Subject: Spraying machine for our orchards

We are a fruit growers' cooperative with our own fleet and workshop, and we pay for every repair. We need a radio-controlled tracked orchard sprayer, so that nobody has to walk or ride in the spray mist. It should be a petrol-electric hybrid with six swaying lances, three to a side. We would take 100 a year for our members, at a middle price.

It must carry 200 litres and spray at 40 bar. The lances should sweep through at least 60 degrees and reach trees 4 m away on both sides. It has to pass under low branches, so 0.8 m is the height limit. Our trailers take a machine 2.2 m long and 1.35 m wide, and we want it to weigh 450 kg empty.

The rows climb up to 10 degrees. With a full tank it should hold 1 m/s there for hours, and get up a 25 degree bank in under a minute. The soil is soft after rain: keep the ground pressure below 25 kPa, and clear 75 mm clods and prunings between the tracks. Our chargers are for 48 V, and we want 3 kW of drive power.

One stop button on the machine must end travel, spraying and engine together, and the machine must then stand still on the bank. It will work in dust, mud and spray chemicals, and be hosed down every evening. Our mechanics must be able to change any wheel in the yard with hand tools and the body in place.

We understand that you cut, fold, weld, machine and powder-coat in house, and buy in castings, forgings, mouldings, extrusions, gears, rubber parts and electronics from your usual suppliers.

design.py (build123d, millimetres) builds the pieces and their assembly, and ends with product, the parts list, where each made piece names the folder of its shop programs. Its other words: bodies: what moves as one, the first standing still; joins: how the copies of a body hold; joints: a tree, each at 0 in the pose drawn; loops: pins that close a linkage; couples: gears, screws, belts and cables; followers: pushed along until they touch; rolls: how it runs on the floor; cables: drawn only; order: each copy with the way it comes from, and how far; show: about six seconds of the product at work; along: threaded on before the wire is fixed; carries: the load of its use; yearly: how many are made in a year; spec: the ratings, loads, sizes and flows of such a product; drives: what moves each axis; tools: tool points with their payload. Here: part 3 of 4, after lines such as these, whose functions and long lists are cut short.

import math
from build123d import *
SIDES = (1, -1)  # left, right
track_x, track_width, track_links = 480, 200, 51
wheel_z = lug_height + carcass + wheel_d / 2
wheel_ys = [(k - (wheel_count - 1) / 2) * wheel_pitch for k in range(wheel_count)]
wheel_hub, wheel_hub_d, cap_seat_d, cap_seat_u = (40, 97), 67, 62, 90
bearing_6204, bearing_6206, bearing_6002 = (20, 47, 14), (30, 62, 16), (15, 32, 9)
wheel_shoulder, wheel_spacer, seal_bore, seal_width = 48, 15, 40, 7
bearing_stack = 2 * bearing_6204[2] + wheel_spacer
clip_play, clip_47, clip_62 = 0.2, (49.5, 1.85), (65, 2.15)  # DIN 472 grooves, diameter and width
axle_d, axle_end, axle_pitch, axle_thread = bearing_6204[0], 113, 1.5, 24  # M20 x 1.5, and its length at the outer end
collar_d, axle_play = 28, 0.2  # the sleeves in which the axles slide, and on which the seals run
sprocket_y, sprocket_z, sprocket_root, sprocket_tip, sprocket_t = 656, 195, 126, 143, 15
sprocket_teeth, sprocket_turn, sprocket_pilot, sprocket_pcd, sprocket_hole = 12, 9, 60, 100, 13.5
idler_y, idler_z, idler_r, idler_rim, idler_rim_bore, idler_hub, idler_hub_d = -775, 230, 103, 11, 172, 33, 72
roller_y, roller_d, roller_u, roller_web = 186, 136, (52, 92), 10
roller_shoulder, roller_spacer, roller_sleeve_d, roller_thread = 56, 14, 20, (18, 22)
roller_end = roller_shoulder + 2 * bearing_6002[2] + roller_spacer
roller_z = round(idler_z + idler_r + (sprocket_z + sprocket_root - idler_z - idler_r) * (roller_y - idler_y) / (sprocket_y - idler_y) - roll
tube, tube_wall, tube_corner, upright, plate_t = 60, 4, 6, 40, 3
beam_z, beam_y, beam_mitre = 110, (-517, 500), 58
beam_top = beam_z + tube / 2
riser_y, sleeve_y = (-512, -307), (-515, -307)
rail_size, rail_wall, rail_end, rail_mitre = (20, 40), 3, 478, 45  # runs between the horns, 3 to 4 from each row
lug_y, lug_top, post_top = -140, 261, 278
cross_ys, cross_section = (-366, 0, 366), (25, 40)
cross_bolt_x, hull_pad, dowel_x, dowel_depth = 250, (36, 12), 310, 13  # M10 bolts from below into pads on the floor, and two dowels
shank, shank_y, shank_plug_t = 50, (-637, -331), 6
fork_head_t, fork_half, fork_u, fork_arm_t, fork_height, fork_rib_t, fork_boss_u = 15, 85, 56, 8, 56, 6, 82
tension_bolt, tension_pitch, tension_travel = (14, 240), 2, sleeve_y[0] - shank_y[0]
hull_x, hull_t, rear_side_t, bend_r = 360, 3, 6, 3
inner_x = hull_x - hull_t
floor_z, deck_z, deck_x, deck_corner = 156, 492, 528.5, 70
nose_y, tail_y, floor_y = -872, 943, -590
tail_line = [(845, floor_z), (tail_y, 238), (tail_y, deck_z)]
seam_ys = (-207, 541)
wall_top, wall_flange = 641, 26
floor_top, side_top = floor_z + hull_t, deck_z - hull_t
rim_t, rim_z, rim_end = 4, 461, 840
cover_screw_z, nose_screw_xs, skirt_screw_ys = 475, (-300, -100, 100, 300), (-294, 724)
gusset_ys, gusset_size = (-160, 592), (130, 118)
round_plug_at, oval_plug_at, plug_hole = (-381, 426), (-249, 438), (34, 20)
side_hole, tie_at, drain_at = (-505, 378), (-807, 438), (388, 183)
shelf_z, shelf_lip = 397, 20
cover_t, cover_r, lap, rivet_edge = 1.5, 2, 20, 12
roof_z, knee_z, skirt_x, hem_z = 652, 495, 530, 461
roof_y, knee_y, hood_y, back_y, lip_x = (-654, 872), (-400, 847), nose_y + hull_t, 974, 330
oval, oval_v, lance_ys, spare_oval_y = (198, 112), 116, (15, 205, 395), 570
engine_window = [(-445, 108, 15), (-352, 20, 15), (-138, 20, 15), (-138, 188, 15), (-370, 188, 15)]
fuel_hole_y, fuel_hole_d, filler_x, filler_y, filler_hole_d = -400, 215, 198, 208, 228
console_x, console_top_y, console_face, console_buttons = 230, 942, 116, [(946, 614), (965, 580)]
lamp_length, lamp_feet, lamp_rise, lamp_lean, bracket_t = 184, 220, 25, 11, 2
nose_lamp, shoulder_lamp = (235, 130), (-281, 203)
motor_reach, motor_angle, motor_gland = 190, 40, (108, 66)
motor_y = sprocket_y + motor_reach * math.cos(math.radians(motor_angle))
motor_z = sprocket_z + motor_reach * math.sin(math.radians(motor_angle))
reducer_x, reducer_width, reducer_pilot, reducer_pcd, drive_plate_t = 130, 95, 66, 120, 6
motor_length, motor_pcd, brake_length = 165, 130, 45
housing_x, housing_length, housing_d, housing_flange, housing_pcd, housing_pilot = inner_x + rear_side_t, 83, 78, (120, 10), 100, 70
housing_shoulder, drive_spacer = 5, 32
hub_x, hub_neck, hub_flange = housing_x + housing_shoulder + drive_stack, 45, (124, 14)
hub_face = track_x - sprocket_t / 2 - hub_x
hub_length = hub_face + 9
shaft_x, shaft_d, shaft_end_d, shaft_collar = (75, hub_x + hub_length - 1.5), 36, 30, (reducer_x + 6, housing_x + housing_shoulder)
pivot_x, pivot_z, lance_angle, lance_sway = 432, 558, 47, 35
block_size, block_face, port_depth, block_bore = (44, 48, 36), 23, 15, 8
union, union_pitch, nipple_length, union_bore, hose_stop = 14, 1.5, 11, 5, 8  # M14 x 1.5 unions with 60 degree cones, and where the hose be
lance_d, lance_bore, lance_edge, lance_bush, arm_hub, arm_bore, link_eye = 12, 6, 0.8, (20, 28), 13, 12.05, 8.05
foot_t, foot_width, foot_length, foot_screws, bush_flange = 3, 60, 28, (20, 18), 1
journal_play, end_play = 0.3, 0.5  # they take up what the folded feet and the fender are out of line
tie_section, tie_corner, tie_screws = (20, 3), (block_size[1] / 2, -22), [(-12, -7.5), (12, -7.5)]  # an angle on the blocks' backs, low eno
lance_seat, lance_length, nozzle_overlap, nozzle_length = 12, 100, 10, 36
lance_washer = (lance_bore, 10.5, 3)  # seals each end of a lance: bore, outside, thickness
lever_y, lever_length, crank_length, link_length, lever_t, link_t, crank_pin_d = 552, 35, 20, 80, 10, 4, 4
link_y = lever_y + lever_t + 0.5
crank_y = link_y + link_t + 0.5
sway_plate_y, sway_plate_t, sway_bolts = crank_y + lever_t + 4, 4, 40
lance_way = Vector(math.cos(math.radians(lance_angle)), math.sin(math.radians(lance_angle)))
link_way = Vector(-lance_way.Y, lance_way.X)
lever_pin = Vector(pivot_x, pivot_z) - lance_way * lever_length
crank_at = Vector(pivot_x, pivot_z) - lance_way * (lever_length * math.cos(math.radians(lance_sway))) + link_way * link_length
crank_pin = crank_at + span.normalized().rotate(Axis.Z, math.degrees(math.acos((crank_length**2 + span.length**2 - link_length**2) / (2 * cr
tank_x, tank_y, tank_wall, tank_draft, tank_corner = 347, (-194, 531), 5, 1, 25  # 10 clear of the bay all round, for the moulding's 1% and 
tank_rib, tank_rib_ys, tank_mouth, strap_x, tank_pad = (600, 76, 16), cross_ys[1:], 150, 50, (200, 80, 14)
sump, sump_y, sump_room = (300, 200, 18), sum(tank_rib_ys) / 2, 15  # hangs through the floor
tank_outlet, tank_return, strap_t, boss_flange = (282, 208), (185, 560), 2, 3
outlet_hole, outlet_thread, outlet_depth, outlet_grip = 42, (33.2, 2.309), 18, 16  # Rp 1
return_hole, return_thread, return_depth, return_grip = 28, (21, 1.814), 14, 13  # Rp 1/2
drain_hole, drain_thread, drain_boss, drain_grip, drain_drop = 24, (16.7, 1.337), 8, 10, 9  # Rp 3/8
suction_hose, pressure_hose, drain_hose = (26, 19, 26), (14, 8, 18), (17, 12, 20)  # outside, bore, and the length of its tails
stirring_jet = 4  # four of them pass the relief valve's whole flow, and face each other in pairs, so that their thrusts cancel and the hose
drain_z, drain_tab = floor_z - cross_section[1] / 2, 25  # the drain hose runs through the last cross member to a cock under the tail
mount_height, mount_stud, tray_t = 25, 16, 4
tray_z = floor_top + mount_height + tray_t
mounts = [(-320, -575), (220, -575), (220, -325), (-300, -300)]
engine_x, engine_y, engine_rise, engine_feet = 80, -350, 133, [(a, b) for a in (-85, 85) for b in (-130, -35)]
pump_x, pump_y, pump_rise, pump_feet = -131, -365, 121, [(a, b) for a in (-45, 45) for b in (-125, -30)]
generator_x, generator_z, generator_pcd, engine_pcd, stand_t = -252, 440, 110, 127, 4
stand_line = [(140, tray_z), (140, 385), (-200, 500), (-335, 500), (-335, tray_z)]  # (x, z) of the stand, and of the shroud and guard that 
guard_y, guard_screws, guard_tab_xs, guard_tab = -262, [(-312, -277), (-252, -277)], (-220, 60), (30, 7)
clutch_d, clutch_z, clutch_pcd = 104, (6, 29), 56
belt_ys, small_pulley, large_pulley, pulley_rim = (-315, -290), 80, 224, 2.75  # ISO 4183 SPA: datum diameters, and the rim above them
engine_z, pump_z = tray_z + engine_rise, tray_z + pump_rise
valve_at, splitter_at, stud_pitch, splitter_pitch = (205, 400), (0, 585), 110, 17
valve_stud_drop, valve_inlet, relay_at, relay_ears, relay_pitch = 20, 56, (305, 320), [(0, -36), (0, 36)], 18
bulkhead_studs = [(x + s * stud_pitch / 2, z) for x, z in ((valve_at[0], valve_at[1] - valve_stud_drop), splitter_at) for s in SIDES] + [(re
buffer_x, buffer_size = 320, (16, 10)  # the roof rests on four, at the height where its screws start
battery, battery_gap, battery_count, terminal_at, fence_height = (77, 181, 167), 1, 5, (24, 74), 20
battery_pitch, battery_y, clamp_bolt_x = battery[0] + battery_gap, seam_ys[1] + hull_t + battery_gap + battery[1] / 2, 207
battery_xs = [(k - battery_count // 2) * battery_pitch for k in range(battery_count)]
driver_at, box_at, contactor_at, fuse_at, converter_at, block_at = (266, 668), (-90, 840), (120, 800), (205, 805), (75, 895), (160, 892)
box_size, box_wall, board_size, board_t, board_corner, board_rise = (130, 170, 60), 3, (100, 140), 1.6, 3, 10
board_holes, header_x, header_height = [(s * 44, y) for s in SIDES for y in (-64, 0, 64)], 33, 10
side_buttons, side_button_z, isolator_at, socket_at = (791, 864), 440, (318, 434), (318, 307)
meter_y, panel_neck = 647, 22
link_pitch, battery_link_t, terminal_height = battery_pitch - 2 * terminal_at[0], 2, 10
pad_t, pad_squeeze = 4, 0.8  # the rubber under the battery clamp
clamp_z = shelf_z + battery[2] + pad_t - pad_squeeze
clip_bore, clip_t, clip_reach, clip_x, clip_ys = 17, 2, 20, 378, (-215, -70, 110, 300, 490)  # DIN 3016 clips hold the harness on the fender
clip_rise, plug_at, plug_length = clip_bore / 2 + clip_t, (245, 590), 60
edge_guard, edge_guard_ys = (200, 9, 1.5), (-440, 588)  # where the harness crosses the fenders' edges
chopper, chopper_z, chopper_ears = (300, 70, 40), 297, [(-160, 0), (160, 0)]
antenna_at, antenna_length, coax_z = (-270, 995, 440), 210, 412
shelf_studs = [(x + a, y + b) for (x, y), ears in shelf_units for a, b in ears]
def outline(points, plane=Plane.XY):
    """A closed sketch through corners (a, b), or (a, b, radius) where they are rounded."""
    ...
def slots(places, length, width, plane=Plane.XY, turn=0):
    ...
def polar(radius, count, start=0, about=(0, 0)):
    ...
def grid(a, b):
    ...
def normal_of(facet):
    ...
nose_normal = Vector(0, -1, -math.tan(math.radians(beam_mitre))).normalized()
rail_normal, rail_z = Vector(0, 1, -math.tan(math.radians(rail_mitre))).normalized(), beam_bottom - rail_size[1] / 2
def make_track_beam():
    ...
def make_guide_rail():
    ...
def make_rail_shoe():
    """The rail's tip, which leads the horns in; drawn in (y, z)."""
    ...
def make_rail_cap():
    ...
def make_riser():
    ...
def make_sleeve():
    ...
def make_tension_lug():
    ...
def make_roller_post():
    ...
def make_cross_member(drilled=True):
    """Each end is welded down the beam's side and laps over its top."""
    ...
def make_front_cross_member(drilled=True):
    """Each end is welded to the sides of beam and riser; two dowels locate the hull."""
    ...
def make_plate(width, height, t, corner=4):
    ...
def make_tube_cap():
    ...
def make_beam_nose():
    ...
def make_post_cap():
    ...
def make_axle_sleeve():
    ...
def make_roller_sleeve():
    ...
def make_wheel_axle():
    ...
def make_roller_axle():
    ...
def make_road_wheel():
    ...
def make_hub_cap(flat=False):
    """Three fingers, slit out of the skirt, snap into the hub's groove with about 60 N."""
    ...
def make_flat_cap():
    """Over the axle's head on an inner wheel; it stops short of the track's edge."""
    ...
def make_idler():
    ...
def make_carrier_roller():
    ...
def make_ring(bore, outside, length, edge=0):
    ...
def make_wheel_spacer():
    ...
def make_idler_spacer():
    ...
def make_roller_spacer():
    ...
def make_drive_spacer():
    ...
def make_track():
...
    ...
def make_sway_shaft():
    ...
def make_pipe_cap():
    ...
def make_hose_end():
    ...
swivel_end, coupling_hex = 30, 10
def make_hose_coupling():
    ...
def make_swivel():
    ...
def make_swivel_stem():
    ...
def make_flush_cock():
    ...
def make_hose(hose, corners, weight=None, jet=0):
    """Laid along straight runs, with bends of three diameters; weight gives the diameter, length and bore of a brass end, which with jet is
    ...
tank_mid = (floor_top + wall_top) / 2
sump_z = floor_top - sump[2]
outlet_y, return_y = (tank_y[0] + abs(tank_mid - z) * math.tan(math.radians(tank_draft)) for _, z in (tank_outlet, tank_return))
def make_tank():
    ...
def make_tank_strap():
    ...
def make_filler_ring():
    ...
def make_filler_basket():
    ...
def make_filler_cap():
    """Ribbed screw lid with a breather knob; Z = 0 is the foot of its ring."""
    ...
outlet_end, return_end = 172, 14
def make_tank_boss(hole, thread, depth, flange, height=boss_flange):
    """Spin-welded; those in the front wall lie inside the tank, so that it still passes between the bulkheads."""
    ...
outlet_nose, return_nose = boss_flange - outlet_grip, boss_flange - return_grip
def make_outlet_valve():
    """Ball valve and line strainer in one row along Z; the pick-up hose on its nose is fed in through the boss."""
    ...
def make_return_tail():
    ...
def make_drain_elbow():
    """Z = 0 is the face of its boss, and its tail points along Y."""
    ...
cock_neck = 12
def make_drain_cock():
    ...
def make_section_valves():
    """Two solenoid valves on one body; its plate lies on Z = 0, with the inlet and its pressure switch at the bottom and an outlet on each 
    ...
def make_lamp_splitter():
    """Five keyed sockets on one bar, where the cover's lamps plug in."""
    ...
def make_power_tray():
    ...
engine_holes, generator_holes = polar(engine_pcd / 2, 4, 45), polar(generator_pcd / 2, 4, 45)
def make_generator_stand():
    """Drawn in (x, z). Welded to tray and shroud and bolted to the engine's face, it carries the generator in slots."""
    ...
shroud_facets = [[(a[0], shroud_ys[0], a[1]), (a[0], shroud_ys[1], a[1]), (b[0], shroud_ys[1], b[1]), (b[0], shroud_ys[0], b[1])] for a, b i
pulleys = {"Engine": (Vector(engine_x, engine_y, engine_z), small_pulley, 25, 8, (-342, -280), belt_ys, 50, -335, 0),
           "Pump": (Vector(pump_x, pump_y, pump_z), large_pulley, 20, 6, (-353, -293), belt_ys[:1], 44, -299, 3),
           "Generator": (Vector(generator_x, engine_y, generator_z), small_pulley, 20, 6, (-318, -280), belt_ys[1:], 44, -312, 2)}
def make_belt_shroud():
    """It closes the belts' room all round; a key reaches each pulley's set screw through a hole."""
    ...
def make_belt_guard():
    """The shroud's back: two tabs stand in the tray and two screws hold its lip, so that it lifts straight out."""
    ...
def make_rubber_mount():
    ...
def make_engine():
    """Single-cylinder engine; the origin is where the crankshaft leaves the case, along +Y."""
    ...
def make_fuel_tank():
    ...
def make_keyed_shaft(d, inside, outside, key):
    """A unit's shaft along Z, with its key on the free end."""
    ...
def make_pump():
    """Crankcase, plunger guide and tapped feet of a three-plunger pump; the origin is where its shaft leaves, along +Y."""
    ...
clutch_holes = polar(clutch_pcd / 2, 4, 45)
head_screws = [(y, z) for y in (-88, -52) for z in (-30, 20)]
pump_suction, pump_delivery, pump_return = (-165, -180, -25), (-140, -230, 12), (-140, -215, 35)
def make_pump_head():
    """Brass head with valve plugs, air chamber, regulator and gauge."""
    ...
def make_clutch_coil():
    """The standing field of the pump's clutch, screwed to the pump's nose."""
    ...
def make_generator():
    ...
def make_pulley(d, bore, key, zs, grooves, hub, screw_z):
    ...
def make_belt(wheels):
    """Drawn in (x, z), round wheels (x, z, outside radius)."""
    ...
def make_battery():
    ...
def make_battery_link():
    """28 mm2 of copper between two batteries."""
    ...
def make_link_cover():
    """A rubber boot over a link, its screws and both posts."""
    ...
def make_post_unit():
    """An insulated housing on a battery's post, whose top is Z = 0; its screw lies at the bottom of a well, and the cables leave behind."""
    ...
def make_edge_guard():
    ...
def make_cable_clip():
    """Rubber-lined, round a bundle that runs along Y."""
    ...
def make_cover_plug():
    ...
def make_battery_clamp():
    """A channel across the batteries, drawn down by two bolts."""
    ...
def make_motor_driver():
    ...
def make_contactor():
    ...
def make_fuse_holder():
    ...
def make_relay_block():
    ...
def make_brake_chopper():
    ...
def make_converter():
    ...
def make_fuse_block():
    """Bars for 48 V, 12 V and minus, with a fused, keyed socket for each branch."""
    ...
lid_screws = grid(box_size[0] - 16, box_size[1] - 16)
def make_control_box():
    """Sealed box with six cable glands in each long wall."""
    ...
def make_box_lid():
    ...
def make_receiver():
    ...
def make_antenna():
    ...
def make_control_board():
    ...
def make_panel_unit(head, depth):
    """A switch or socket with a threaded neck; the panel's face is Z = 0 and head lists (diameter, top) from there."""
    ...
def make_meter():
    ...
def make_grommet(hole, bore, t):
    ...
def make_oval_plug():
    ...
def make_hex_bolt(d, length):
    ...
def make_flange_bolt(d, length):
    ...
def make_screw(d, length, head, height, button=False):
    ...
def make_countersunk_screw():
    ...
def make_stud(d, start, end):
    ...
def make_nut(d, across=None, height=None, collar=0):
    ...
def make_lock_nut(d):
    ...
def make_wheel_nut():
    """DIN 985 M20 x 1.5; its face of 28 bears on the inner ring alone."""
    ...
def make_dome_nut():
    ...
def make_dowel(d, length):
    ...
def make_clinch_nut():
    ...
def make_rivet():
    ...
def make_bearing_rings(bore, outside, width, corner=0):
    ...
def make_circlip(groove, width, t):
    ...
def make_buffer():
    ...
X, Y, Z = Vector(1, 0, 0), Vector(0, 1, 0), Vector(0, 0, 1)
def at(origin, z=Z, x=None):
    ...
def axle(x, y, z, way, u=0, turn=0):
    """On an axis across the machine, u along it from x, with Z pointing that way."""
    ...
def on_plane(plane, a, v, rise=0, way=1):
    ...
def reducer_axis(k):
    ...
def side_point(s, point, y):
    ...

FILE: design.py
wheels = [(s * track_x, y, wheel_z, way) for s in SIDES for y in wheel_ys for way in (s, -s)]
rollers = [(s * track_x, roller_y, roller_z, way) for s in SIDES for way in (s, -s)]
idlers = [(s * track_x, idler_y, idler_z, s) for s in SIDES]
drives = [(0, sprocket_y, sprocket_z, s) for s in SIDES]
motors = [(0, motor_y, motor_z, s) for s in SIDES]
fork_sides = [(s * track_x, idler_y, idler_z, way) for s in SIDES for way in (s, -s)]
hubs = [(place, wheel_shoulder) for place in wheels] + [(place, -bearing_stack / 2) for place in idlers]
lances = [(s, y) for s in SIDES for y in lance_ys]
shoulder_planes = {1: shoulder_plane, -1: Plane((-skirt_x, 0, knee_z), x_dir=(0, -1, 0), z_dir=normal_of(across(shoulder_facet)))}
lamps = [(hood_plane, s * nose_lamp[0], nose_lamp[1], 1, -Y) for s in SIDES] + [(shoulder_planes[s], s * shoulder_lamp[0], shoulder_lamp[1], -1, shoulder_planes[s].z_dir) for s in SIDES]
lamp_ends = [(plane, a, v, lean, w) for plane, a, v, lean, _ in lamps for w in SIDES]
rivets = ([(hood_plane, *p) for p in hood_rivets] + [(back_plane, *p) for p in back_rivets] + [(shoulder_planes[s], s * y, v) for s in SIDES for y, v in shoulder_rivets])
bolt_head_y = shank_y[1] + shank_plug_t + tension_bolt[1]
engine_at, pump_at, generator_at = (pulley[0] for pulley in pulleys.values())
panel_units = [(at((console_x, *console_buttons[0]), X), cover_t), (at((console_x, *console_buttons[1]), X), cover_t), *[(at((housing_x, y, side_button_z), X), rear_side_t) for y in side_buttons],
               *[(at((x, tail_y, z), Y), hull_t) for x, z in (isolator_at, socket_at)], (at((0, tail_line[0][0], drain_z), Y), hull_t)]
box_place = Location((*box_at, shelf_z))
outlet_place = at((tank_outlet[0], outlet_y, tank_outlet[1]), (-Y).rotate(Axis.X, tank_draft), X)
return_place = at((tank_return[0], return_y, tank_return[1]), (-Y).rotate(Axis.X, -tank_draft))
drain_place = at((0, sump_y, sump_z - drain_boss))
valves = Vector(valve_at[0], seam_ys[0] - 24, valve_at[1])
trunnion_reach = block_size[0] / 2 + trunnion_end
# The left bank is fed from the front and flushed at the rear; the right one is fed from the rear and capped in front
bank_ends = [at((s * pivot_x, y + way * trunnion_reach, pivot_z), Y * way) for s, y, way in ((1, lance_ys[0], -1), (-1, lance_ys[-1], 1), (1, lance_ys[-1], 1), (-1, lance_ys[0], -1))]
coupling = Vector(-472, -165, deck_z + 16)  # over the right fender, in the engine window


def along(place, *zs):
    return [(place * Pos(Z=z)).position for z in zs]


coupled = nipple_length + hose_stop  # from a nipple's root to its hose
suction_way = [*along(outlet_place, outlet_end, 508), (pump_x + pump_suction[0], -699, pump_z + pump_suction[2]), pump_at + pump_suction]
pickup_way = [*along(outlet_place, outlet_nose, -100), (110, 50, 200), (50, 130, 164), (10, sump_y, 164)]
stirring_way = [*along(return_place, return_nose, -78), (tank_return[0], -110, 220)]
drain_way = [drain_place.position + (0, y, -drain_drop) for y in (11, 50)] + [(0, y, drain_z) for y in (cross_ys[-1] - 50, tail_line[0][0] - cock_neck)]
delivery_way = [pump_at + pump_delivery - Y * coupled, pump_at + pump_delivery - Y * 83, (239, -678, 260), (239, -340, 260), (valves.X, valves.Y, 260), valves - Z * (valve_inlet + coupled)]
return_way = [pump_at + pump_return + Z * coupled, pump_at + pump_return + Z * 125, (-215, -480, 570), (-190, -345, 632), (165, -345, 632), *along(return_place, 92, return_end + coupled)]
risers = {s: [valves + X * s * (46 + coupled), (s * 332, valves.Y, valves.Z), (s * 332, valves.Y, 545)] for s in SIDES}
feed_ways = {1: [*risers[1], (pivot_x, valves.Y, pivot_z), *along(bank_ends[0], swivel_end + coupled)],
             -1: [*risers[-1], coupling - Y * 100, coupling - Y * (coupling_hex / 2 + coupled)]}
hose_z = deck_z + pressure_hose[0] / 2 + 1
bank_way = [coupling + Y * (coupling_hex / 2 + coupled), coupling + Y * 70, (coupling.X, -20, hose_z), (coupling.X, 430, hose_z), (-498, 550, hose_z), (-498, 600, hose_z),
            (-pivot_x, 600, pivot_z), *along(bank_ends[1], swivel_end + coupled)]
link_ways = [[Vector(s * pivot_x, y + way * (trunnion_reach + hose_stop), pivot_z) for y, way in zip(pair, SIDES)] for s in SIDES for pair in zip(lance_ys, lance_ys[1:])]
# The hose that hangs out of the left windows flushes that bank
flush_turn = shoulder_plane.from_local_coords((800, 30, -11))
flush_way = [*along(bank_ends[2], swivel_end + coupled, 130), (420, 690, 520), (412, flush_turn.Y, 515), flush_turn,
             *[shoulder_plane.from_local_coords(p) for p in ((665, 30, -11), (603, 60, -12), (545, 68, 11), (444, 56, 11), (408, 48, 0))]]
flush_end = (flush_way[-1] - flush_way[-2]).normalized()
# Each hose end, as the first two corners of its hose
hose_ends = [[Vector(p) for p in way[::step][:2]] for way in (delivery_way, return_way, *feed_ways.values(), *link_ways, bank_way) for step in (1, -1)] + [flush_way[:2]]
tank_pads = [at((0, seam_ys[0] + hull_t, tank_mid), Y), at((0, seam_ys[1], tank_mid), -Y), *[at((s * inner_x, sum(tank_y) / 2, tank_mid), X * -s) for s in SIDES]]
post_places = [(battery_xs[k] + pole * terminal_at[0], battery_y + terminal_at[1], shelf_z + battery[2] + terminal_height) for k, pole in ((3, 1), (4, 1), (0, -1), (4, -1))]
chopper_place = at((0, tail_y - hull_t, chopper_z), -Y)
plug_clip = at((plug_at[0], seam_ys[1] + hull_t, plug_at[1]), Y, -Z)
plug_middle = (plug_clip * Pos(Z=clip_rise)).position
link_places = [((a + b) / 2, battery_y + terminal_at[1], shelf_z + battery[2] + terminal_height) for a, b in zip(battery_xs, battery_xs[1:4])]
trim_margin, corner_trim = 14, (hull_x - lip_x - 6, 1.8)  # the hood's edge lies back from the corner as far as its lip's bend
trim_length = math.dist(*raised_cheek[1:]) - trim_margin - 4


def lance_place(s, y, rise=0):
    way = side_point(s, lance_way, 0)
    return at(Vector(s * pivot_x, y, pivot_z) + way * rise, way, Y * s)


def trunnion_place(s, y, way, out=0):
    return at((s * pivot_x, y + way * (block_size[0] / 2 + out), pivot_z), Y * way)


def bracket_place(plane, a, v, lean, w):
    return at(plane.from_local_coords((a + w * lamp_length / 2, v, 0)), plane.z_dir, plane.y_dir * -w)


def cheek_trim_place(s):
    a, b = [Vector(p) for p in (raised_cheek[1:] if s > 0 else across(raised_cheek)[:2])]
    way = (b - a).normalized()
    return at(a + way * (trim_margin if s > 0 else 4), normal_of(raised_cheek if s > 0 else across(raised_cheek)), way)


def lever_place(s):
    return at((s * pivot_x, lever_y + lever_t / 2, pivot_z), Y * s, side_point(s, link_way, 0))


def crank_place(s):
    return at(side_point(s, crank_at, crank_y + lever_t / 2), Y, side_point(s, crank_pin - crank_at, 0))


screw_ways = {name: normal_of(shroud_facets[pulley[-1]]) for name, pulley in pulleys.items()}


def shaft_place(name):
    """The shaft stands so that its pulley's set screw is in reach."""
    return at(pulleys[name][0], Y, screw_ways[name].cross(Y))


def pulley_of(name):
    origin, d, bore, key, ys, grooves, hub, screw_y, _ = pulleys[name]
    return make_pulley(d, bore, key, [y - origin.Y for y in ys], [y - origin.Y for y in grooves], hub, screw_y - origin.Y)


def belt_to(name):
    origin, d, _, _, _, grooves, *_ = pulleys[name]
    return at((0, grooves[0], 0), -Y) * make_belt([(engine_x, engine_z, small_pulley / 2 + pulley_rim), (origin.X, origin.Z, d / 2 + pulley_rim)])


def each(piece, places):
    return [place * piece for place in places]


if __name__ == "__main__":
    inner_6204, outer_6204 = make_bearing_rings(*bearing_6204)
    inner_6206, outer_6206 = make_bearing_rings(*bearing_6206, shaft_fillet + 0.1)
    inner_6002, outer_6002 = make_bearing_rings(*bearing_6002)
    places_6204 = [axle(*place, u + k * (bearing_6204[2] + wheel_spacer)) for place, u in hubs for k in (0, 1)]
    places_6206 = [axle(*place, shaft_collar[1] + k * (bearing_6206[2] + drive_spacer)) for place in drives for k in (0, 1)]
    places_6002 = [axle(*place, roller_shoulder + k * (bearing_6002[2] + roller_spacer)) for place in rollers for k in (0, 1)]
    lamp_places = [at(plane.from_local_coords((a, v + lean * lamp_lean, lamp_rise)), plane.x_dir, shine) for plane, a, v, lean, shine in lamps]
    trunnions = [(s, y, way) for s, y in lances for way in (-1, 1)]
    filler_places = [at((s * filler_x, filler_y, wall_top)) for s in SIDES]
    sway_places = [at(side_point(s, crank_at, sway_plate_y + sway_plate_t), Y, X * s) for s in SIDES]
    m6x12, button_m5x12, button_m6x16, flange_m8x16 = make_hex_bolt(6, 12), make_screw(5, 12, 9.5, 2.75, True), make_screw(6, 16, 10.5, 3.3, True), make_flange_bolt(8, 16)
    nut_m8, lock_m5, lock_m6, lock_m8 = make_nut(8), make_lock_nut(5), make_lock_nut(6), make_lock_nut(8)
    housing_holes = [(0, *p, s) for s in SIDES for p in polar(housing_pcd / 2, 4, 45, (sprocket_y, sprocket_z))]
    sprocket_holes = [(0, *p, s) for s in SIDES for p in polar(sprocket_pcd / 2, 4, 45 + sprocket_turn, (sprocket_y, sprocket_z))]

    assembly = Compound(children=[
        *each(make_track_beam(), [at((s * track_x, 0, beam_z)) for s in SIDES]),  # Track beam
        *each(make_guide_rail(), [at((s * track_x, 0, rail_z)) for s in SIDES]),  # Guide rail
        *each(make_rail_shoe(), [axle(s * track_x, 0, 0, 1) for s in SIDES]),  # Rail shoe
        *each(make_rail_cap(), [at((s * track_x, rail_end, rail_z), rail_normal) for s in SIDES]),  # Rail cap
        at((0, cross_ys[0], 0), -Y) * make_front_cross_member(),  # Front cross member-1
        *each(make_cross_member(), [at((0, y, 0), -Y) for y in cross_ys[1:]]),  # Cross member
        *each(make_dowel(10, 20), [at((s * dowel_x, cross_ys[0], floor_z - dowel_depth)) for s in SIDES]),  # Hull dowel
        *each(make_axle_sleeve(), [axle(*place, -wheel_shoulder) for place in wheels[::2]]),  # Axle sleeve
        *each(make_wheel_axle(), [axle(*place) for place in wheels[::2]]),  # Wheel axle
        *each(make_riser(), [at((s * track_x, riser_y[0], beam_top + tube / 2), Y) for s in SIDES]),  # Riser
        *each(make_sleeve(), [at((s * track_x, sleeve_y[0], idler_z), Y) for s in SIDES]),  # Sleeve
        *each(make_tension_lug(), [at((s * track_x, lug_y, beam_top)) for s in SIDES]),  # Tension lug
        *each(make_roller_post(), [at((s * track_x, roller_y, beam_top)) for s in SIDES]),  # Roller post

        *each(make_roller_sleeve(), [axle(*place, -roller_shoulder) for place in rollers[::2]]),  # Roller sleeve
        *each(make_roller_axle(), [axle(*place) for place in rollers[::2]]),  # Roller axle
        *each(make_beam_nose(), [at((s * track_x, beam_y[0], beam_z), nose_normal) for s in SIDES]),  # Beam nose
        *each(make_tube_cap(), [at((s * track_x, y, z), Y * way) for s in SIDES for y, z, way in ((beam_y[1], beam_z, 1), (riser_y[0], beam_top + tube / 2, -1), (riser_y[1], beam_top + tube / 2, 1))]),  # Tube cap
        *each(make_post_cap(), [at((s * track_x, y, z)) for s in SIDES for y, z in ((lug_y, lug_top), (roller_y, post_top))]),  # Post cap
        *each(make_nut(14), [at((s * track_x, lug_y + way * upright / 2, idler_z), Y * way) for s in SIDES for way in (-1, 1)]),  # Tension nut
        *each(make_hex_bolt(*tension_bolt), [at((s * track_x, bolt_head_y, idler_z), Y) for s in SIDES]),  # Tension bolt

        *each(make_road_wheel(), [axle(*place, turn=47 * k) for k, place in enumerate(wheels)]),  # Road wheel
        *each(make_hub_cap(), [axle(*place, turn=47 * k) for k, place in enumerate(wheels) if k % 2 == 0]),  # Hub cap
        *each(make_flat_cap(), [axle(*place, turn=47 * k) for k, place in enumerate(wheels) if k % 2 == 1]),  # Flat cap
        *each(make_idler(), [axle(*place) for place in idlers]),  # Idler
        *each(inner_6204, places_6204),  # Wheel bearing inner
        *each(outer_6204, places_6204),  # Wheel bearing outer
        *each(make_wheel_spacer(), [axle(*place, u + bearing_6204[2]) for place, u in hubs]),  # Wheel spacer
        *each(make_circlip(clip_47[0], 4, 1.75), [axle(*place, u + bearing_stack + clip_play) for place, u in hubs]),  # Wheel circlip
        *each(make_ring(collar_d, seal_bore, seal_width), [axle(*place, wheel_hub[0]) for place in wheels] + [axle(*place, -idler_hub) for place in idlers]),  # Wheel seal
        *each(make_ring(collar_d, bearing_6204[1], seal_width), [axle(*place, idler_hub - seal_width - 1) for place in idlers]),  # Idler seal
        *each(make_wheel_nut(), [axle(*place, wheel_shoulder + bearing_stack) for place in wheels[::2]]),  # Wheel nut
        *each(make_carrier_roller(), [axle(*place, turn=30) for place in rollers]),  # Carrier roller
        *each(inner_6002, places_6002),  # Roller bearing inner
        *each(outer_6002, places_6002),  # Roller bearing outer
        *each(make_roller_spacer(), [axle(*place, roller_shoulder + bearing_6002[2]) for place in rollers]),  # Roller spacer
        *each(make_ring(8.4, 20, 2), [axle(*place, roller_end) for place in rollers]),  # Roller washer
        *each(make_screw(8, 16, 14, 4.4, True), [axle(*place, roller_end + 2) for place in rollers]),  # Roller screw
        *each(make_track(), [axle(s * track_x, 0, 0, 1) for s in SIDES]),  # Track

        *each(make_fork_shank(), [at((s * track_x, shank_y[0], idler_z), Y) for s in SIDES]),  # Fork shank
        *each(make_shank_plug(), [at((s * track_x, shank_y[1], idler_z), Y) for s in SIDES]),  # Shank plug
        *each(make_fork_head(), [at((s * track_x, shank_y[0], idler_z), -Y) for s in SIDES]),  # Fork head
        *each(make_fork_arm(), [axle(*place, fork_u) for place in fork_sides]),  # Fork arm
        *each(make_fork_rib(), [at((x + way * (fork_u + fork_arm_t), y, z + k * (fork_height - fork_rib_t) / 2 + way * fork_rib_t / 2), Z * -way, Y) for x, y, z, way in fork_sides for k in SIDES]),  # Fork rib
        *each(make_fork_boss(), [axle(*place, fork_u + fork_arm_t, 90) for place in fork_sides]),  # Fork boss
        *each(make_idler_pin(), [axle(*place) for place in idlers]),  # Idler pin
        *each(make_idler_spacer(), [axle(*place, bearing_stack / 2) for place in fork_sides]),  # Idler spacer
        *each(make_stud(8, -16, 0), [at((x + way * (fork_boss_u - boss_length / 2), y, z - boss_d / 2), -Z) for x, y, z, way in fork_sides]),  # Pin set screw

        *each(make_sprocket(), [axle(*place, track_x, sprocket_turn) for place in drives]),  # Sprocket
        *each(make_sprocket_hub(), [axle(*place, hub_x, sprocket_turn) for place in drives]),  # Sprocket hub
        *each(make_hex_bolt(12, 40), [axle(s * (hub_x + hub_face - hub_flange[1]), y, z, -s) for _, y, z, s in sprocket_holes]),  # Sprocket bolt
        *each(make_dome_nut(), [axle(*place, track_x + sprocket_t / 2) for place in sprocket_holes]),  # Sprocket nut
        *each(make_hub_washer(), [axle(*place, hub_x + hub_length) for place in drives]),  # Hub washer
        *each(make_countersunk_screw(), [axle(*place, hub_x + hub_length + hub_washer[1]) for place in drives]),  # Hub screw
        *each(make_half_shaft(), [axle(*place, turn=sprocket_turn) for place in drives]),  # Half shaft
        *each(make_bearing_housing(), [axle(*place, housing_x) for place in drives]),  # Bearing housing
        *each(inner_6206, places_6206),  # Drive bearing inner
        *each(outer_6206, places_6206),  # Drive bearing outer
        *each(make_drive_spacer(), [axle(*place, shaft_collar[1] + bearing_6206[2]) for place in drives]),  # Drive spacer
        *each(make_circlip(clip_62[0], 5, 2), [axle(*place, hub_x + clip_play) for place in drives]),  # Drive circlip
        *each(make_ring(hub_neck, bearing_6206[1], seal_width), [axle(*place, housing_x + housing_length - seal_width - 1) for place in drives]),  # Drive seal
        *each(make_screw(8, 30, 13, 8), [axle(*place, housing_x + housing_flange[1]) for place in housing_holes]),  # Housing screw
        *each(lock_m8, [axle(s * inner_x, y, z, -s) for _, y, z, s in housing_holes]),  # Housing nut
        *each(make_reducer(), [axle(*place, reducer_x, motor_angle) for place in drives]),  # Reducer
        *each(make_reducer_shaft(0), [axle(*place, reducer_x, sprocket_turn) for place in drives]),  # Reducer output
        *each(make_reducer_shaft(1), [axle(0, *reducer_axis(1), s, reducer_x) for s in SIDES]),  # Slow layshaft
        *each(make_reducer_shaft(2), [axle(0, *reducer_axis(2), s, reducer_x) for s in SIDES]),  # Fast layshaft
        *each(make_reducer_shaft(3), [axle(*place, reducer_x, motor_angle) for place in motors]),  # Reducer input
        *each(make_flange_bolt(10, 20), [axle(0, *p, s, reducer_x + drive_plate_t) for s in SIDES for p in polar(reducer_pcd / 2, 4, motor_angle, (sprocket_y, sprocket_z))]),  # Reducer bolt
        *each(make_drive_motor(), [axle(*place, reducer_x, motor_angle - 45 * (1 + place[3])) for place in motors]),  # Drive motor
        *each(make_motor_rotor(), [axle(*place, reducer_x, motor_angle) for place in motors]),  # Motor rotor
        *each(make_motor_brake(), [axle(*place, reducer_x + motor_length) for place in motors]),  # Motor brake
        *each(make_screw(8, 25, 13, 8), [axle(0, *p, s, reducer_x + 12) for s in SIDES for p in polar(motor_pcd / 2, 4, motor_angle, (motor_y, motor_z))]),  # Motor screw

        at((0, 0, floor_z)) * make_floor(),  # Floor-1
        make_nose(),  # Nose-1
        make_tail(),  # Tail-1
        at(antenna_at) * make_antenna_arm(),  # Antenna arm-1
        *each(make_front_side(), [axle(x, 0, 0, 1) for x in (inner_x, -hull_x)]),  # Front side
        *each(make_middle_side(), [axle(x, 0, 0, 1) for x in (inner_x, -hull_x)]),  # Middle side
        axle(inner_x, 0, 0, 1) * make_left_rear_side(),  # Left rear side-1
        axle(-housing_x, 0, 0, 1) * make_right_rear_side(),  # Right rear side-1
        at((0, seam_ys[0], 0)) * make_front_bulkhead(),  # Front bulkhead-1
        at((0, seam_ys[1], 0)) * make_rear_bulkhead(),  # Rear bulkhead-1
        *each(make_drive_plate(), [axle(x, 0, 0, 1) for x in (reducer_x, -reducer_x - drive_plate_t)]),  # Drive plate
        *each(make_axle_tube(), [axle(*place, reducer_x + drive_plate_t) for place in drives]),  # Axle tube
        make_shelf(),  # Shelf-1
        *each(make_fender(), [at((0, 0, deck_z - hull_t / 2), Z * s, X * s) for s in SIDES]),  # Fender
        *each(make_fender_rim(), [at((0, 0, cover_screw_z), Z * s, X * s) for s in SIDES]),  # Fender rim
        *each(make_gusset(), [at((s * x, y, side_top), Y * -s, X * s) for s in SIDES for x, y in zip((hull_x, housing_x), gusset_ys)]),  # Gusset
        *each(make_drain_pad(), [axle(0, *drain_at, s, hull_x) for s in SIDES]),  # Drain pad
        *each(make_hex_bolt(12, 10), [axle(0, *drain_at, s, hull_x + drain_pad[2]) for s in SIDES]),  # Drain plug
        *each(make_tie_eye(), [at((s * hull_x, tie_at[0], tie_at[1] + s * rim_t / 2), Z * -s, Y) for s in SIDES]),  # Tie eye
        *each(make_grommet(plug_hole[1], 0, hull_t), [axle(0, *round_plug_at, s, hull_x) for s in SIDES]),  # Blanking plug
        *each(make_oval_plug(), [axle(0, *oval_plug_at, s, hull_x) for s in SIDES]),  # Oval plug
        at((0, 0, shelf_z)) * make_battery_fence(),  # Battery fence-1
        *each(make_sway_plate(), [at((0, sway_plate_y + sway_plate_t / 2, 0), Y * -s, X * s) for s in SIDES]),  # Sway plate
        *each(make_hull_pad(), [at((*p, floor_top)) for p in hull_bolts]),  # Hull pad
        *each(make_flange_bolt(10, 55), [at((*p, floor_z - cross_section[1]), -Z) for p in hull_bolts]),  # Hull bolt
        *each(nut_m8, [axle(s * (deck_x - rim_t), y, cover_screw_z, -s) for s in SIDES for y in skirt_screw_ys]),  # Rim nut
        *each(make_buffer(), [at((s * buffer_x, y, wall_top), -Z) for y in strap_ys for s in SIDES]),  # Cover buffer

        make_roof(),  # Roof-1
        make_left_shoulder(),  # Left shoulder-1
        make_right_shoulder(),  # Right shoulder-1
        make_hood(),  # Hood-1
        make_back_panel(),  # Back panel-1
        make_console(),  # Console-1
        axle(console_x - cover_t, 0, 0, 1) * make_left_console_end(),  # Left console end-1
        axle(-console_x, 0, 0, 1) * make_right_console_end(),  # Right console end-1
        *each(make_rivet(), [on_plane(*place) for place in rivets]),  # Rivet
        *each(make_clinch_nut(), [at((x, hood_y + cover_t, cover_screw_z), Y) for x in nose_screw_xs] + [at((*p, stand_line[2][1] - cover_t), -Z) for p in guard_screws]),  # Clinch nut
        *each(make_ring(6.4, 12, 1.6), [at((x, nose_y, cover_screw_z), -Y) for x in nose_screw_xs]),  # Washer M6
        *each(m6x12, [at((x, nose_y - 1.6, cover_screw_z), -Y) for x in nose_screw_xs]),  # Nose screw
        *each(make_ring(8.4, 16, 1.6), [axle(0, y, cover_screw_z, s, skirt_x) for s in SIDES for y in skirt_screw_ys]),  # Washer M8
        *each(make_hex_bolt(8, 16), [axle(0, y, cover_screw_z, s, skirt_x + 1.6) for s in SIDES for y in skirt_screw_ys]),  # Skirt screw
        *each(make_edge_trim(slots([(0, 0)], *oval, turn=90)), [on_plane(shoulder_planes[s], s * y, v) for s in SIDES for y, v in oval_places]),  # Oval trim
        *each(make_edge_trim(outline(engine_window)), [shoulder_plane.location, on_plane(shoulder_planes[-1], 0, 0, -cover_t) * Rot(0, 180, 0)]),  # Window trim
        *each(make_trim_strip(trim_length), [cheek_trim_place(s) for s in SIDES]),  # Cheek trim
        *each(make_trim_strip(corner_trim[0]), [on_plane(hood_plane, s * (lip_x + 2 + corner_trim[0] / 2) - corner_trim[0] / 2, corner_trim[1]) for s in SIDES]),  # Corner trim
        *each(make_skirt_trim(), [at((skirt_x, knee_y[0] + 6, deck_z), X, -Z), at((-skirt_x, knee_y[0] + 6, hem_z), -X, Z)]),  # Skirt trim
        *each(make_lamp(), lamp_places),  # Lamp
        *each(make_lamp_reflector(), lamp_places),  # Lamp reflector
        *each(make_left_lamp_bracket(), [bracket_place(*end) for end in lamp_ends if end[3] != end[4]]),  # Left lamp bracket
        *each(make_right_lamp_bracket(), [bracket_place(*end) for end in lamp_ends if end[3] == end[4]]),  # Right lamp bracket
        *each(make_screw(6, 12, 10.5, 3.3, True), [at(p.from_local_coords((a + w * (lamp_length / 2 + 2), v + lean * lamp_lean, lamp_rise)), p.x_dir * w, p.z_dir) for p, a, v, lean, w in lamp_ends]),  # Lamp screw
        *each(m6x12, [on_plane(p, a + w * lamp_feet / 2, v, 2) for p, a, v, _, w in lamp_ends]),  # Bracket screw
        *each(lock_m6, [on_plane(p, a + w * lamp_feet / 2, v, -cover_t, -1) for p, a, v, _, w in lamp_ends]),  # Bracket nut

        *each(make_lance_block(), [lance_place(*place) for place in lances]),  # Lance block
        *each(make_lance(), [lance_place(*place, block_face - lance_seat) for place in lances]),  # Lance
        *each(make_nut(12, height=6), [lance_place(*place, block_face) for place in lances]),  # Lance nut
        *each(make_nozzle(), [lance_place(*place, block_face - lance_seat + lance_length - nozzle_overlap) for place in lances]),  # Nozzle
        *each(make_ring(*lance_washer), [lance_place(*place, rise) for place in lances for rise in (washer_floor, block_face - lance_seat + lance_length)]),  # Lance washer
        *each(make_trunnion(), [trunnion_place(*place) for place in trunnions]),  # Trunnion
        *each(make_block_plug(), [lance_place(*place) * at((0, -block_size[1] / 2, 0), -Y) for place in lances]),  # Block plug
        *each(make_bush(*lance_bush), [trunnion_place(*place, end_play) for place in trunnions]),  # Lance bush
        *each(make_lance_foot(), [at((s * pivot_x, y + way * block_half, deck_z), Z, X * way) for s, y, way in trunnions]),  # Lance foot
        *each(button_m6x16, [at((s * x, y, deck_z + foot_t)) for s in SIDES for x, y in foot_screw_places]),  # Foot screw
        *each(lock_m6, [at((s * x, y, side_top), -Z) for s in SIDES for x, y in foot_screw_places]),  # Foot nut
        lance_place(1, lance_ys[0]) * Pos(0, *tie_corner) * make_left_tie_bar(),  # Left tie bar-1
        lance_place(-1, lance_ys[0]) * Pos(0, *tie_corner) * make_right_tie_bar(),  # Right tie bar-1
        *each(button_m5x12, [lance_place(*place) * at((x, tie_corner[0] + tie_section[1], z), Y) for place in lances for x, z in tie_screws]),  # Tie screw
        *each(make_ring(pressure_hose[1], pressure_hose[0], (link_ways[0][1] - link_ways[0][0]).length), [at(a, Y) for a, _ in link_ways]),  # Link hose
        *each(make_hose_end(), [at(a - (b - a).normalized() * hose_stop, b - a) for a, b in hose_ends]),  # Hose end
        *each(make_swivel(), bank_ends[:3]),  # Swivel
        *each(make_swivel_stem(), bank_ends[:3]),  # Swivel stem
        bank_ends[3] * make_pipe_cap(),  # Pipe cap-1
        make_hose(pressure_hose, flush_way),  # Flush hose-1
        at(flush_way[-1], flush_end, flush_end.cross(-shoulder_plane.z_dir)) * make_flush_cock(),  # Flush cock-1
        *each(make_sway_lever(), [lever_place(s) for s in SIDES]),  # Sway lever
        *each(make_sway_crank(), [crank_place(s) for s in SIDES]),  # Sway crank
        *each(make_dowel(crank_pin_d, 24), [crank_place(s) * at((0, -12, 0), Y) for s in SIDES]),  # Crank pin
        *each(make_sway_link(), [at(side_point(s, lever_pin, link_y + link_t / 2), Y, side_point(s, crank_pin - lever_pin, 0)) for s in SIDES]),  # Sway link
        *each(make_shoulder_screw(), [at(side_point(s, pin, y), Y * way) for s in SIDES for pin, y, way in ((lever_pin, lever_y + lever_t, 1), (crank_pin, crank_y, -1))]),  # Link pin
        *each(make_sway_motor(), sway_places),  # Sway motor
        *each(make_sway_shaft(), [at(side_point(s, crank_at, sway_plate_y + sway_plate_t), Y, side_point(s, crank_pin - crank_at, 0)) for s in SIDES]),  # Sway shaft
        *each(button_m5x12, [place * at((*p, -sway_plate_t), -Z) for place in sway_places for p in grid(sway_bolts, sway_bolts)]),  # Sway screw

        make_tank(),  # Tank-1
        *each(make_plate(*tank_pad), tank_pads),  # Tank pad
        *each(make_tank_strap(), [at((s * strap_x, 0, wall_top)) for s in SIDES]),  # Tank strap
        *each(button_m5x12, [at((s * strap_x, y, wall_top + strap_t)) for s in SIDES for y in strap_ys]),  # Strap screw
        *each(lock_m5, [at((s * strap_x, y, wall_top - hull_t), -Z) for s in SIDES for y in strap_ys]),  # Strap nut
        *each(make_filler_ring(), filler_places),  # Filler ring
        *each(make_filler_basket(), filler_places),  # Filler basket
        *each(make_filler_cap(), filler_places),  # Filler cap
        outlet_place * make_tank_boss(outlet_hole, outlet_thread, outlet_depth, 58),  # Outlet boss-1
        make_hose(suction_hose, pickup_way, (29, 30, 16)),  # Pickup hose-1
        outlet_place * make_outlet_valve(),  # Outlet valve-1
        return_place * make_tank_boss(return_hole, return_thread, return_depth, 42),  # Return boss-1
        return_place * make_return_tail(),  # Return tail-1
        make_hose(pressure_hose, stirring_way, (17.5, 36, pressure_hose[1]), stirring_jet),  # Stirring hose-1
        at((0, sump_y, sump_z), -Z) * make_tank_boss(drain_hole, drain_thread, tank_wall, 40, drain_boss),  # Drain boss-1
        drain_place * make_drain_elbow(),  # Drain elbow-1
        make_hose(drain_hose, drain_way),  # Drain hose-1
        panel_units[6][0] * make_drain_cock(),  # Drain cock-1
        at((relay_at[0], seam_ys[0], relay_at[1]), -Y) * make_relay_block(),  # Relay block-1
        at((valve_at[0], seam_ys[0], valve_at[1]), -Y) * make_section_valves(),  # Section valves-1
        at((splitter_at[0], seam_ys[0], splitter_at[1]), -Y) * make_lamp_splitter(),  # Lamp splitter-1
        *each(make_stud(6, 0, 15), [at((x, seam_ys[0] + hull_t, z), -Y) for x, z in bulkhead_studs] + [plug_clip * Pos(clip_reach, 0, -hull_t)]),  # Bulkhead stud
        *each(lock_m6, [at((x, seam_ys[0] - 4, z), -Y) for x, z in bulkhead_studs] + [plug_clip * Pos(clip_reach, 0, clip_t)]),  # Bulkhead nut
        make_hose(suction_hose, suction_way),  # Suction hose-1
        make_hose(pressure_hose, delivery_way),  # Delivery hose-1
        make_hose(pressure_hose, return_way),  # Return hose-1
        make_hose(pressure_hose, feed_ways[1]),  # Left feed hose-1
        make_hose(pressure_hose, feed_ways[-1]),  # Right feed hose-1
        at(coupling, Y) * make_hose_coupling(),  # Hose coupling-1
        make_hose(pressure_hose, bank_way),  # Right bank hose-1

        at((0, 0, tray_z)) * make_power_tray(),  # Power tray-1
        *each(make_rubber_mount(), [at((*p, floor_top)) for p in mounts]),  # Rubber mount
        *each(lock_m8, [at((*p, z), Z * way) for z, way in ((tray_z, 1), (floor_z, -1)) for p in mounts]),  # Mount nut
        at(engine_at) * make_engine(),  # Engine-1
        at(engine_at) * make_fuel_tank(),  # Fuel tank-1
        shaft_place("Engine") * make_keyed_shaft(25, 59.9, 70, 8),  # Engine shaft-1
        *each(flange_m8x16, [at((engine_x + a, engine_y + b, tray_z - tray_t), -Z) for a, b in engine_feet] + [at(engine_at + (a, stand_t, b), Y) for a, b in engine_holes]),  # Engine bolt
        at(pump_at) * make_pump(),  # Pump-1
        at(pump_at) * make_pump_head(),  # Pump head-1
        *each(make_screw(8, 70, 13, 8), [at(pump_at + (-185, *p), -X) for p in head_screws]),  # Head screw
        shaft_place("Pump") * make_keyed_shaft(20, 59.9, 72, 6),  # Pump shaft-1
        at(pump_at, Y) * make_clutch_coil(),  # Clutch coil-1
        *each(button_m5x12, [at(pump_at + (a, clutch_z[0] + 3, b), Y) for a, b in clutch_holes]),  # Clutch screw
        at((0, engine_y + stand_t, 0), -Y) * make_generator_stand(),  # Generator stand-1
        make_belt_shroud(),  # Belt shroud-1
        at(generator_at, Y) * make_generator(),  # Generator-1
        shaft_place("Generator") * make_keyed_shaft(20, 59.9, 70, 6),  # Generator shaft-1
        *each(flange_m8x16, [at(generator_at + (a, stand_t, b), Y) for a, b in generator_holes]),  # Generator bolt
        make_belt_guard(),  # Belt guard-1
        *each(m6x12, [at((*p, stand_line[2][1] + cover_t)) for p in guard_screws]),  # Guard screw
        *each(flange_m8x16, [at((pump_x + a, pump_y + b, tray_z - tray_t), -Z) for a, b in pump_feet]),  # Tray screw
        shaft_place("Engine") * pulley_of("Engine"),  # Engine pulley-1
        shaft_place("Pump") * pulley_of("Pump"),  # Pump pulley-1
        shaft_place("Generator") * pulley_of("Generator"),  # Generator pulley-1
        *each(make_stud(6, -12, 0), [shaft_place(name) * at((0, p[2] / 2 + 12, p[7] - p[0].Y), Y) for name, p in pulleys.items()]),  # Pulley set screw
        belt_to("Pump"),  # Pump belt-1
        belt_to("Generator"),  # Generator belt-1

        *each(make_battery(), [at((x, battery_y, shelf_z)) for x in battery_xs]),  # Battery
        at((0, battery_y, clamp_z)) * make_battery_clamp(),  # Battery clamp-1
        at((0, battery_y, clamp_z), -Z) * make_plate(battery_count * battery_pitch, 25, pad_t, 1),  # Clamp pad-1
        *each(make_hex_bolt(8, 190), [at((s * clamp_bolt_x, battery_y, clamp_z + strap_t)) for s in SIDES]),  # Clamp bolt
        *each(nut_m8, [at((s * clamp_bolt_x, battery_y, shelf_z - hull_t), -Z) for s in SIDES]),  # Clamp nut
        *each(make_battery_link(), [at(p) for p in link_places]),  # Battery link
        *each(make_flange_bolt(5, 10), [at(p) * Pos(s * link_pitch / 2, 0, battery_link_t) for p in link_places for s in SIDES] + [at(p) * Pos(Z=battery_link_t) for p in post_places]),  # Terminal screw
        *each(make_link_cover(), [at(p) for p in link_places]),  # Link cover

        *each(make_post_unit(), [at(p) for p in post_places[:2]]),  # Post fuse
        at(post_places[2]) * make_post_unit(),  # Battery sensor-1
        at(post_places[3]) * make_post_unit(),  # Post terminal-1
        chopper_place * make_brake_chopper(),  # Brake chopper-1
        *each(make_motor_driver(), [at((s * driver_at[0], driver_at[1], shelf_z)) for s in SIDES]),  # Motor driver
        at((*contactor_at, shelf_z)) * make_contactor(),  # Contactor-1
        at((*fuse_at, shelf_z)) * make_fuse_holder(),  # Fuse holder-1
        at((*converter_at, shelf_z)) * make_converter(),  # Converter-1
        at((*block_at, shelf_z)) * make_fuse_block(),  # Fuse block-1
        box_place * make_control_box(),  # Control box-1
        box_place * Pos(Z=board_rise) * make_control_board(),  # Control board-1
        *each(make_screw(3, 8, 5.6, 2.4, True), [box_place * Pos(*p, board_rise + board_t) for p in board_holes]),  # Board screw
        box_place * Pos(Z=box_size[2]) * make_box_lid(),  # Box lid-1
        *each(make_screw(4, 16, 7, 4), [box_place * Pos(*p, box_size[2] + 5) for p in lid_screws]),  # Lid screw
        box_place * Pos(Z=box_size[2] + 5) * make_receiver(),  # Receiver-1
        at(antenna_at) * make_antenna(),  # Antenna-1
        at(antenna_at) * Pos(Z=-hull_t - 6) * make_nut(12, height=6),  # Antenna nut-1
        at((antenna_at[0], tail_y, coax_z), Y) * make_grommet(10, 3.4, hull_t),  # Coax grommet-1
        *each(make_stud(5, 0, 15), [at((*p, shelf_z - hull_t)) for p in shelf_studs] + [chopper_place * Pos(*p, -hull_t) for p in chopper_ears]),  # Shelf stud
        *each(lock_m5, [at((*p, shelf_z + 4)) for p in shelf_studs] + [chopper_place * Pos(*p, 4) for p in chopper_ears]),  # Shelf nut
        *each(make_cable_clip(), [at((s * clip_x, y, deck_z), Z, X * s) for s in SIDES for y in clip_ys] + [plug_clip]),  # Cable clip
        *each(button_m6x16, [at((s * x, y, deck_z + clip_t)) for s in SIDES for x, y in clip_screw_places]),  # Clip screw
        *each(lock_m6, [at((s * x, y, side_top), -Z) for s in SIDES for x, y in clip_screw_places]),  # Clip nut
        *each(make_edge_guard(), [at((s * inner_x, y + edge_guard[0] / 2, deck_z), Z, X * s) for s in SIDES for y in edge_guard_ys]),  # Edge guard
        at(plug_middle, X) * make_cover_plug(),  # Cover plug-1
        *each(make_grommet(30, 24, hull_t), [at((*p, shelf_z)) for p in shelf_grommets]),  # Grommet
        panel_units[0][0] * make_panel_unit([(25, 3), (16, 7)], 30),  # Key switch-1
        panel_units[1][0] * make_panel_unit([(28, 5), (18, 10), (32, 20)], 35),  # Stop button-1
        panel_units[2][0] * make_panel_unit([(29, 5), (22, 9)], 30),  # Start button-1
        panel_units[3][0] * make_panel_unit([(36, 5), (26, 9)], 30),  # Engine stop button-1
        panel_units[4][0] * make_panel_unit([(42, 10), (16, 18), (36, 28)], 35),  # Isolator-1
        panel_units[5][0] * make_panel_unit([(34, 6), (28, 27)], 25),  # Charge socket-1
        *each(make_ring(panel_neck, 27, 4), [place * Pos(Z=-t - 4) for place, t in panel_units]),  # Panel nut
        at((housing_x, meter_y, side_button_z), X) * make_meter(),  # Battery meter-1
    ])


# ================================================================ Product
def copies(name, *numbers):
    """Copies by number; a pair stands for all from its first to its second."""
    return [f"{name}-{k}" for n in numbers for k in (range(n[0], n[1] + 1) if isinstance(n, tuple) else [n])]


def share(name, k, count):
    """The k-th lot, counted from 1, of that many copies."""
    return copies(name, ((k - 1) * count + 1, k * count))


def made(material, finish, *names, **more):
    return {name: {"folder": name.lower().replace(" ", "_"), "material": material, "finish": finish, **more} for name in names}


def standard(size, *names, **more):
    return {name: {"bought": size, **more} for name in names}


def unit(name, finish, material, grams, **more):
    return {"bought": name, "finish": finish, "material": material, "grams": grams, **more}


def thread(d, pitch, start, end, male=False):
    return {"male": male, "d": d, "pitch": pitch, "from": list(start), "to": list(end)}


def tapped(d, pitch, places, z0, z1):
    return [thread(d, pitch, (*p, z0), (*p, z1)) for p in places]


def nipples(*ports):
    return [thread(union, union_pitch, root, Vector(root) + Vector(way) * nipple_length, True) for root, way in ports]


def flange_bolts(d, pitch, length, grams, *names):
    return {name: unit(f"serrated flange bolt DIN 6921 M{d} x {length}, 8.8", "zinc steel", "steel", grams, threads=[thread(d, pitch, (0, 0, 0), (0, 0, -length), True)]) for name in names}


def put(names, way=Z, travel=60, **more):
    return {"put": [names] if isinstance(names, str) else names, "from": list(way), "travel": travel, **more}


def first(*names):
    return {"put": list(names)}


def led(names, *moves):
    return {"put": [names] if isinstance(names, str) else names, "path": [list(move) for move in moves]}


def laid_on(*names):
    # Hoses are led in, trims pushed on and belts and tracks laid over their slackened wheels
    return {"put": list(names), "in_place": "wound"}


def group(name, *steps):
    return {"group": name, "steps": list(steps)}


STEEL, BLACK, GREY, BLUE, RED, HOSE = "mild steel S235", "#26272a paint", "#b9bcc0 paint", "#22b8ee paint", "#b5232f paint", "#1b1c1e rubber"
A2 = {"finish": "stainless steel", "material": "stainless steel 304"}  # for screws that the spray reaches
swivel, spray_hose = "swivel fitting M14 x 1.5, nut to nipple, 80 bar", "spray hose 8 x 14, 80 bar"
clutch = "electromagnetic clutch 12 V 30 W 40 Nm with V-pulley SPA 224, bore 20"
union_threads = tapped(union, union_pitch, [(0, 0)], -8, 0)
neck_thread = [thread(panel_neck, 1.5, (0, 0, 0), (0, 0, -20), True)]
drive_motor, reducer, engine, pump = ("brushless motor 48 V 1.5 kW 3000 rpm, frame 110, Hall sensors, 16 Nm spring brake", "three-stage spur reducer 35.4:1, hollow output with spline JIS D 2001 30 x 28 x 1",
                                      "petrol engine 270 cc 6 kW, electric start, with fuel tank and muffler", "three-plunger spray pump 26 L/min 60 bar with adjustable safety relief valve and gauge")
generator, sway_motor, lamp, control_box = ("generator 3 kW with rectifier and a regulator for a 48 V battery that limits the charge by a current sensor", "worm gear motor 12 V 25 W 30 rpm 5 Nm", "LED bar 12 V 12 W",
                                            "sealed box 170 x 130 x 65 with gasket, brass inserts and glands")

# Screws that have neither a lock nut nor a serrated flange are set in thread locker, and pipe threads are sealed with tape.
pieces = {
    **made(STEEL, BLACK, "Track beam", "Guide rail", "Rail shoe", "Rail cap", "Riser", "Sleeve", "Tension lug", "Roller post", "Beam nose", "Tube cap", "Post cap", "Fork shank", "Shank plug", "Fork head",
           "Fork arm", "Fork rib", "Fork boss", "Power tray", "Generator stand", "Battery clamp", "Left lamp bracket", "Right lamp bracket", "Left tie bar", "Right tie bar", "Sway lever"),
    **made("structural steel S355", BLACK, "Cross member", "Front cross member", "Axle sleeve", "Roller sleeve"),
    **made("steel C45", "blackened steel", "Wheel axle", threads=[thread(axle_d, axle_pitch, (0, 0, axle_end), (0, 0, axle_end - axle_thread), True)]),
    **made(STEEL, GREY, "Floor", "Nose", "Tail", "Front side", "Middle side", "Left rear side", "Right rear side", "Front bulkhead", "Rear bulkhead", "Drive plate", "Shelf", "Fender", "Fender rim", "Gusset",
           "Axle tube", "Hull pad", "Drain pad", "Tie eye", "Battery fence", "Sway plate", "Tank strap", "Antenna arm"),
    **made("steel DC01", BLUE, "Roof", "Left shoulder", "Right shoulder", "Hood", "Back panel", "Console", "Left console end", "Right console end"),
    **made("steel DC01", BLACK, "Belt guard", "Belt shroud"),
    **made("cast iron", BLACK, "Road wheel", "Idler"),
    **made("PP", "#1c1d20 plastic", "Hub cap", "Flat cap"),
    **made("PA6", "#ece3b4 plastic", "Carrier roller"),
    **made(STEEL, "zinc steel", "Wheel spacer", "Idler spacer", "Roller spacer", "Drive spacer", "Sway crank"),
    **made("wear steel 450 HB", RED, "Sprocket"),
    **made("alloy steel 42CrMo4", BLACK, "Sprocket hub"),
    **made("alloy steel 42CrMo4", "blackened steel", "Half shaft"),
    **made("steel C45", BLACK, "Hub washer", "Bearing housing"),
    **made("steel C45", "blackened steel", "Idler pin", "Roller axle"),
    **made("copper", "tin", "Battery link"),
    **made(STEEL, RED, "Lance foot"),
    **made("aluminium 6061-T6", RED, "Lance block", threads=[thread(12, 1, (0, 0, block_face), (0, 0, block_face - lance_seat - 1)),
                                                             *[thread(union, union_pitch, (s * block_size[0] / 2, 0, 0), (s * (block_size[0] / 2 - port_thread), 0, 0)) for s in SIDES]]),
    **made("brass C360", "brass", "Trunnion", threads=nipples(((0, 0, 0), -Z), ((0, 0, trunnion_hex[1]), Z))),
    **made("stainless steel 304", "stainless steel", "Lance", threads=[thread(12, 1, (0, 0, 0), (0, 0, lance_threads[0]), True), thread(12, 1, (0, 0, lance_length), (0, 0, lance_length - lance_threads[1]), True)]),
    **made("phosphor bronze", "bronze", "Sway link"),
    **made("HDPE", "#a9acb0 plastic", "Tank"),
    **made("FR4", "green plastic", "Control board"),
    **standard("ISO4032 M14", "Tension nut", finish="blackened steel"),
    **standard("ISO4017 M14x240", "Tension bolt", finish="blackened steel"),
    **standard("ISO7380 M8x16", "Roller screw"),
    **standard("ISO4026 M8x16", "Pin set screw"),
    **standard("ISO4017 M12x40", "Sprocket bolt", finish="zinc steel"),
    **standard("DIN1587 M12", "Sprocket nut", finish="zinc steel"),
    **standard("ISO2338 10x20", "Hull dowel"),
    **standard("ISO10642 M8x20", "Hub screw", finish="blackened steel"),
    **standard("ISO4762 M8x30", "Housing screw"),
    **standard("ISO4762 M8x25", "Motor screw"),
    **standard("ISO4017 M12x10", "Drain plug"),
    **standard("ISO4032 M8", "Rim nut", "Clamp nut", finish="steel"),
    **standard("ISO7040 M8", "Housing nut", "Mount nut"),
    **standard("ISO7040 M6", "Bracket nut", "Foot nut", "Bulkhead nut", "Clip nut"),
    **standard("ISO7040 M5", "Strap nut", "Shelf nut"),
    **standard("RIVET 4x3", "Rivet", finish=BLUE),
    **standard("CLINCH M6", "Clinch nut"),
    **standard("ISO7089 M6", "Washer M6"),
    **standard("ISO7089 M8", "Washer M8"),
    **standard("ISO4017 M6x12", "Nose screw", "Bracket screw", "Guard screw"),
    **standard("ISO4017 M8x16", "Skirt screw"),
    **standard("ISO7380 M6x12", "Lamp screw", **A2),
    **standard("ISO7380 M6x16", "Foot screw", "Clip screw", **A2),
    **standard("ISO4035 M12x1", "Lance nut", "Antenna nut", **A2),
    **standard("ISO4026 M6x12", "Pulley set screw"),
    **standard("ISO2338 4x24", "Crank pin", **A2),
    **standard("FOOT 16x10", "Cover buffer"),
    **standard("ISO7380 M5x12", "Sway screw", "Strap screw", "Tie screw", "Clutch screw", **A2),
    **standard("STUD M5x15", "Shelf stud"),
    **standard("STUD M6x15", "Bulkhead stud"),
    **standard("ISO4017 M8x190", "Clamp bolt"),
    **standard("ISO4762 M8x70", "Head screw"),
    **standard("ISO7045 M3x8", "Board screw"),
    **standard("ISO4762 M4x16", "Lid screw"),
    **flange_bolts(10, 1.5, 55, 44, "Hull bolt"),
    **flange_bolts(10, 1.5, 20, 26, "Reducer bolt"),
    **flange_bolts(8, 1.25, 16, 15, "Tray screw", "Engine bolt", "Generator bolt"),
    **flange_bolts(5, 0.8, 10, 4, "Terminal screw"),
    "Track": unit("rubber track 200 x 72 x 51 with steel cores", "#35373b rubber", "rubber NR", 33000),
    "Wheel circlip": unit("circlip DIN 472 47 x 1.75", "blackened steel", "spring steel", 7, flexible=True),
    "Drive circlip": unit("circlip DIN 472 62 x 2", "blackened steel", "spring steel", 12, flexible=True),
    "Wheel seal": unit("shaft seal 28 x 40 x 7", "black rubber", "rubber NBR", 10),
    "Idler seal": unit("shaft seal 28 x 47 x 7", "black rubber", "rubber NBR", 14),
    "Drive seal": unit("double-lip shaft seal 45 x 62 x 7", "black rubber", "rubber NBR", 18),
    "Roller washer": unit("washer 8.4 x 20 x 2", "blackened steel", "steel", 4),
    "Wheel nut": unit("lock nut DIN 985 M20 x 1.5", "zinc steel", "steel", 60, threads=tapped(axle_d, axle_pitch, [(0, 0)], 0, 20)),
    "Wheel bearing inner": unit("ball bearing 6204-2RS", "steel", "bearing steel 100Cr6", 36),
    "Wheel bearing outer": unit("ball bearing 6204-2RS", "steel", "bearing steel 100Cr6", 70),
    "Roller bearing inner": unit("ball bearing 6002-2RS", "steel", "bearing steel 100Cr6", 10),
    "Roller bearing outer": unit("ball bearing 6002-2RS", "steel", "bearing steel 100Cr6", 20),
    "Drive bearing inner": unit("ball bearing 6206-2RS C3", "steel", "bearing steel 100Cr6", 70),
    "Drive bearing outer": unit("ball bearing 6206-2RS C3", "steel", "bearing steel 100Cr6", 130),
    "Reducer": unit(reducer, BLACK, "aluminium", 5800, threads=tapped(10, 1.5, reducer_holes, 0, -20) + tapped(8, 1.25, motor_holes, 0, -18)),
    "Reducer output": unit(reducer, "steel", "steel", 3400),
    "Slow layshaft": unit(reducer, "steel", "steel", 1450),
    "Fast layshaft": unit(reducer, "steel", "steel", 480),
    "Reducer input": unit(reducer, "steel", "steel", 390),
    "Drive motor": unit(drive_motor, BLACK, "aluminium", 5200),
    "Motor rotor": unit(drive_motor, "steel", "steel", 2000),
    "Motor brake": unit(drive_motor, "#3a3c40 paint", "steel", 1300),
    "Blanking plug": unit("blind grommet 20", "black rubber", "rubber EPDM", 3),
    "Oval plug": unit("oval blind grommet 34 x 20", "black rubber", "rubber EPDM", 5),
    "Grommet": unit("grommet 30 x 24", "black rubber", "rubber EPDM", 3),
    "Oval trim": unit("clip-on edge trim for 1.5 sheet, 520 long", "#3b3f46 rubber", "rubber EPDM", 15),
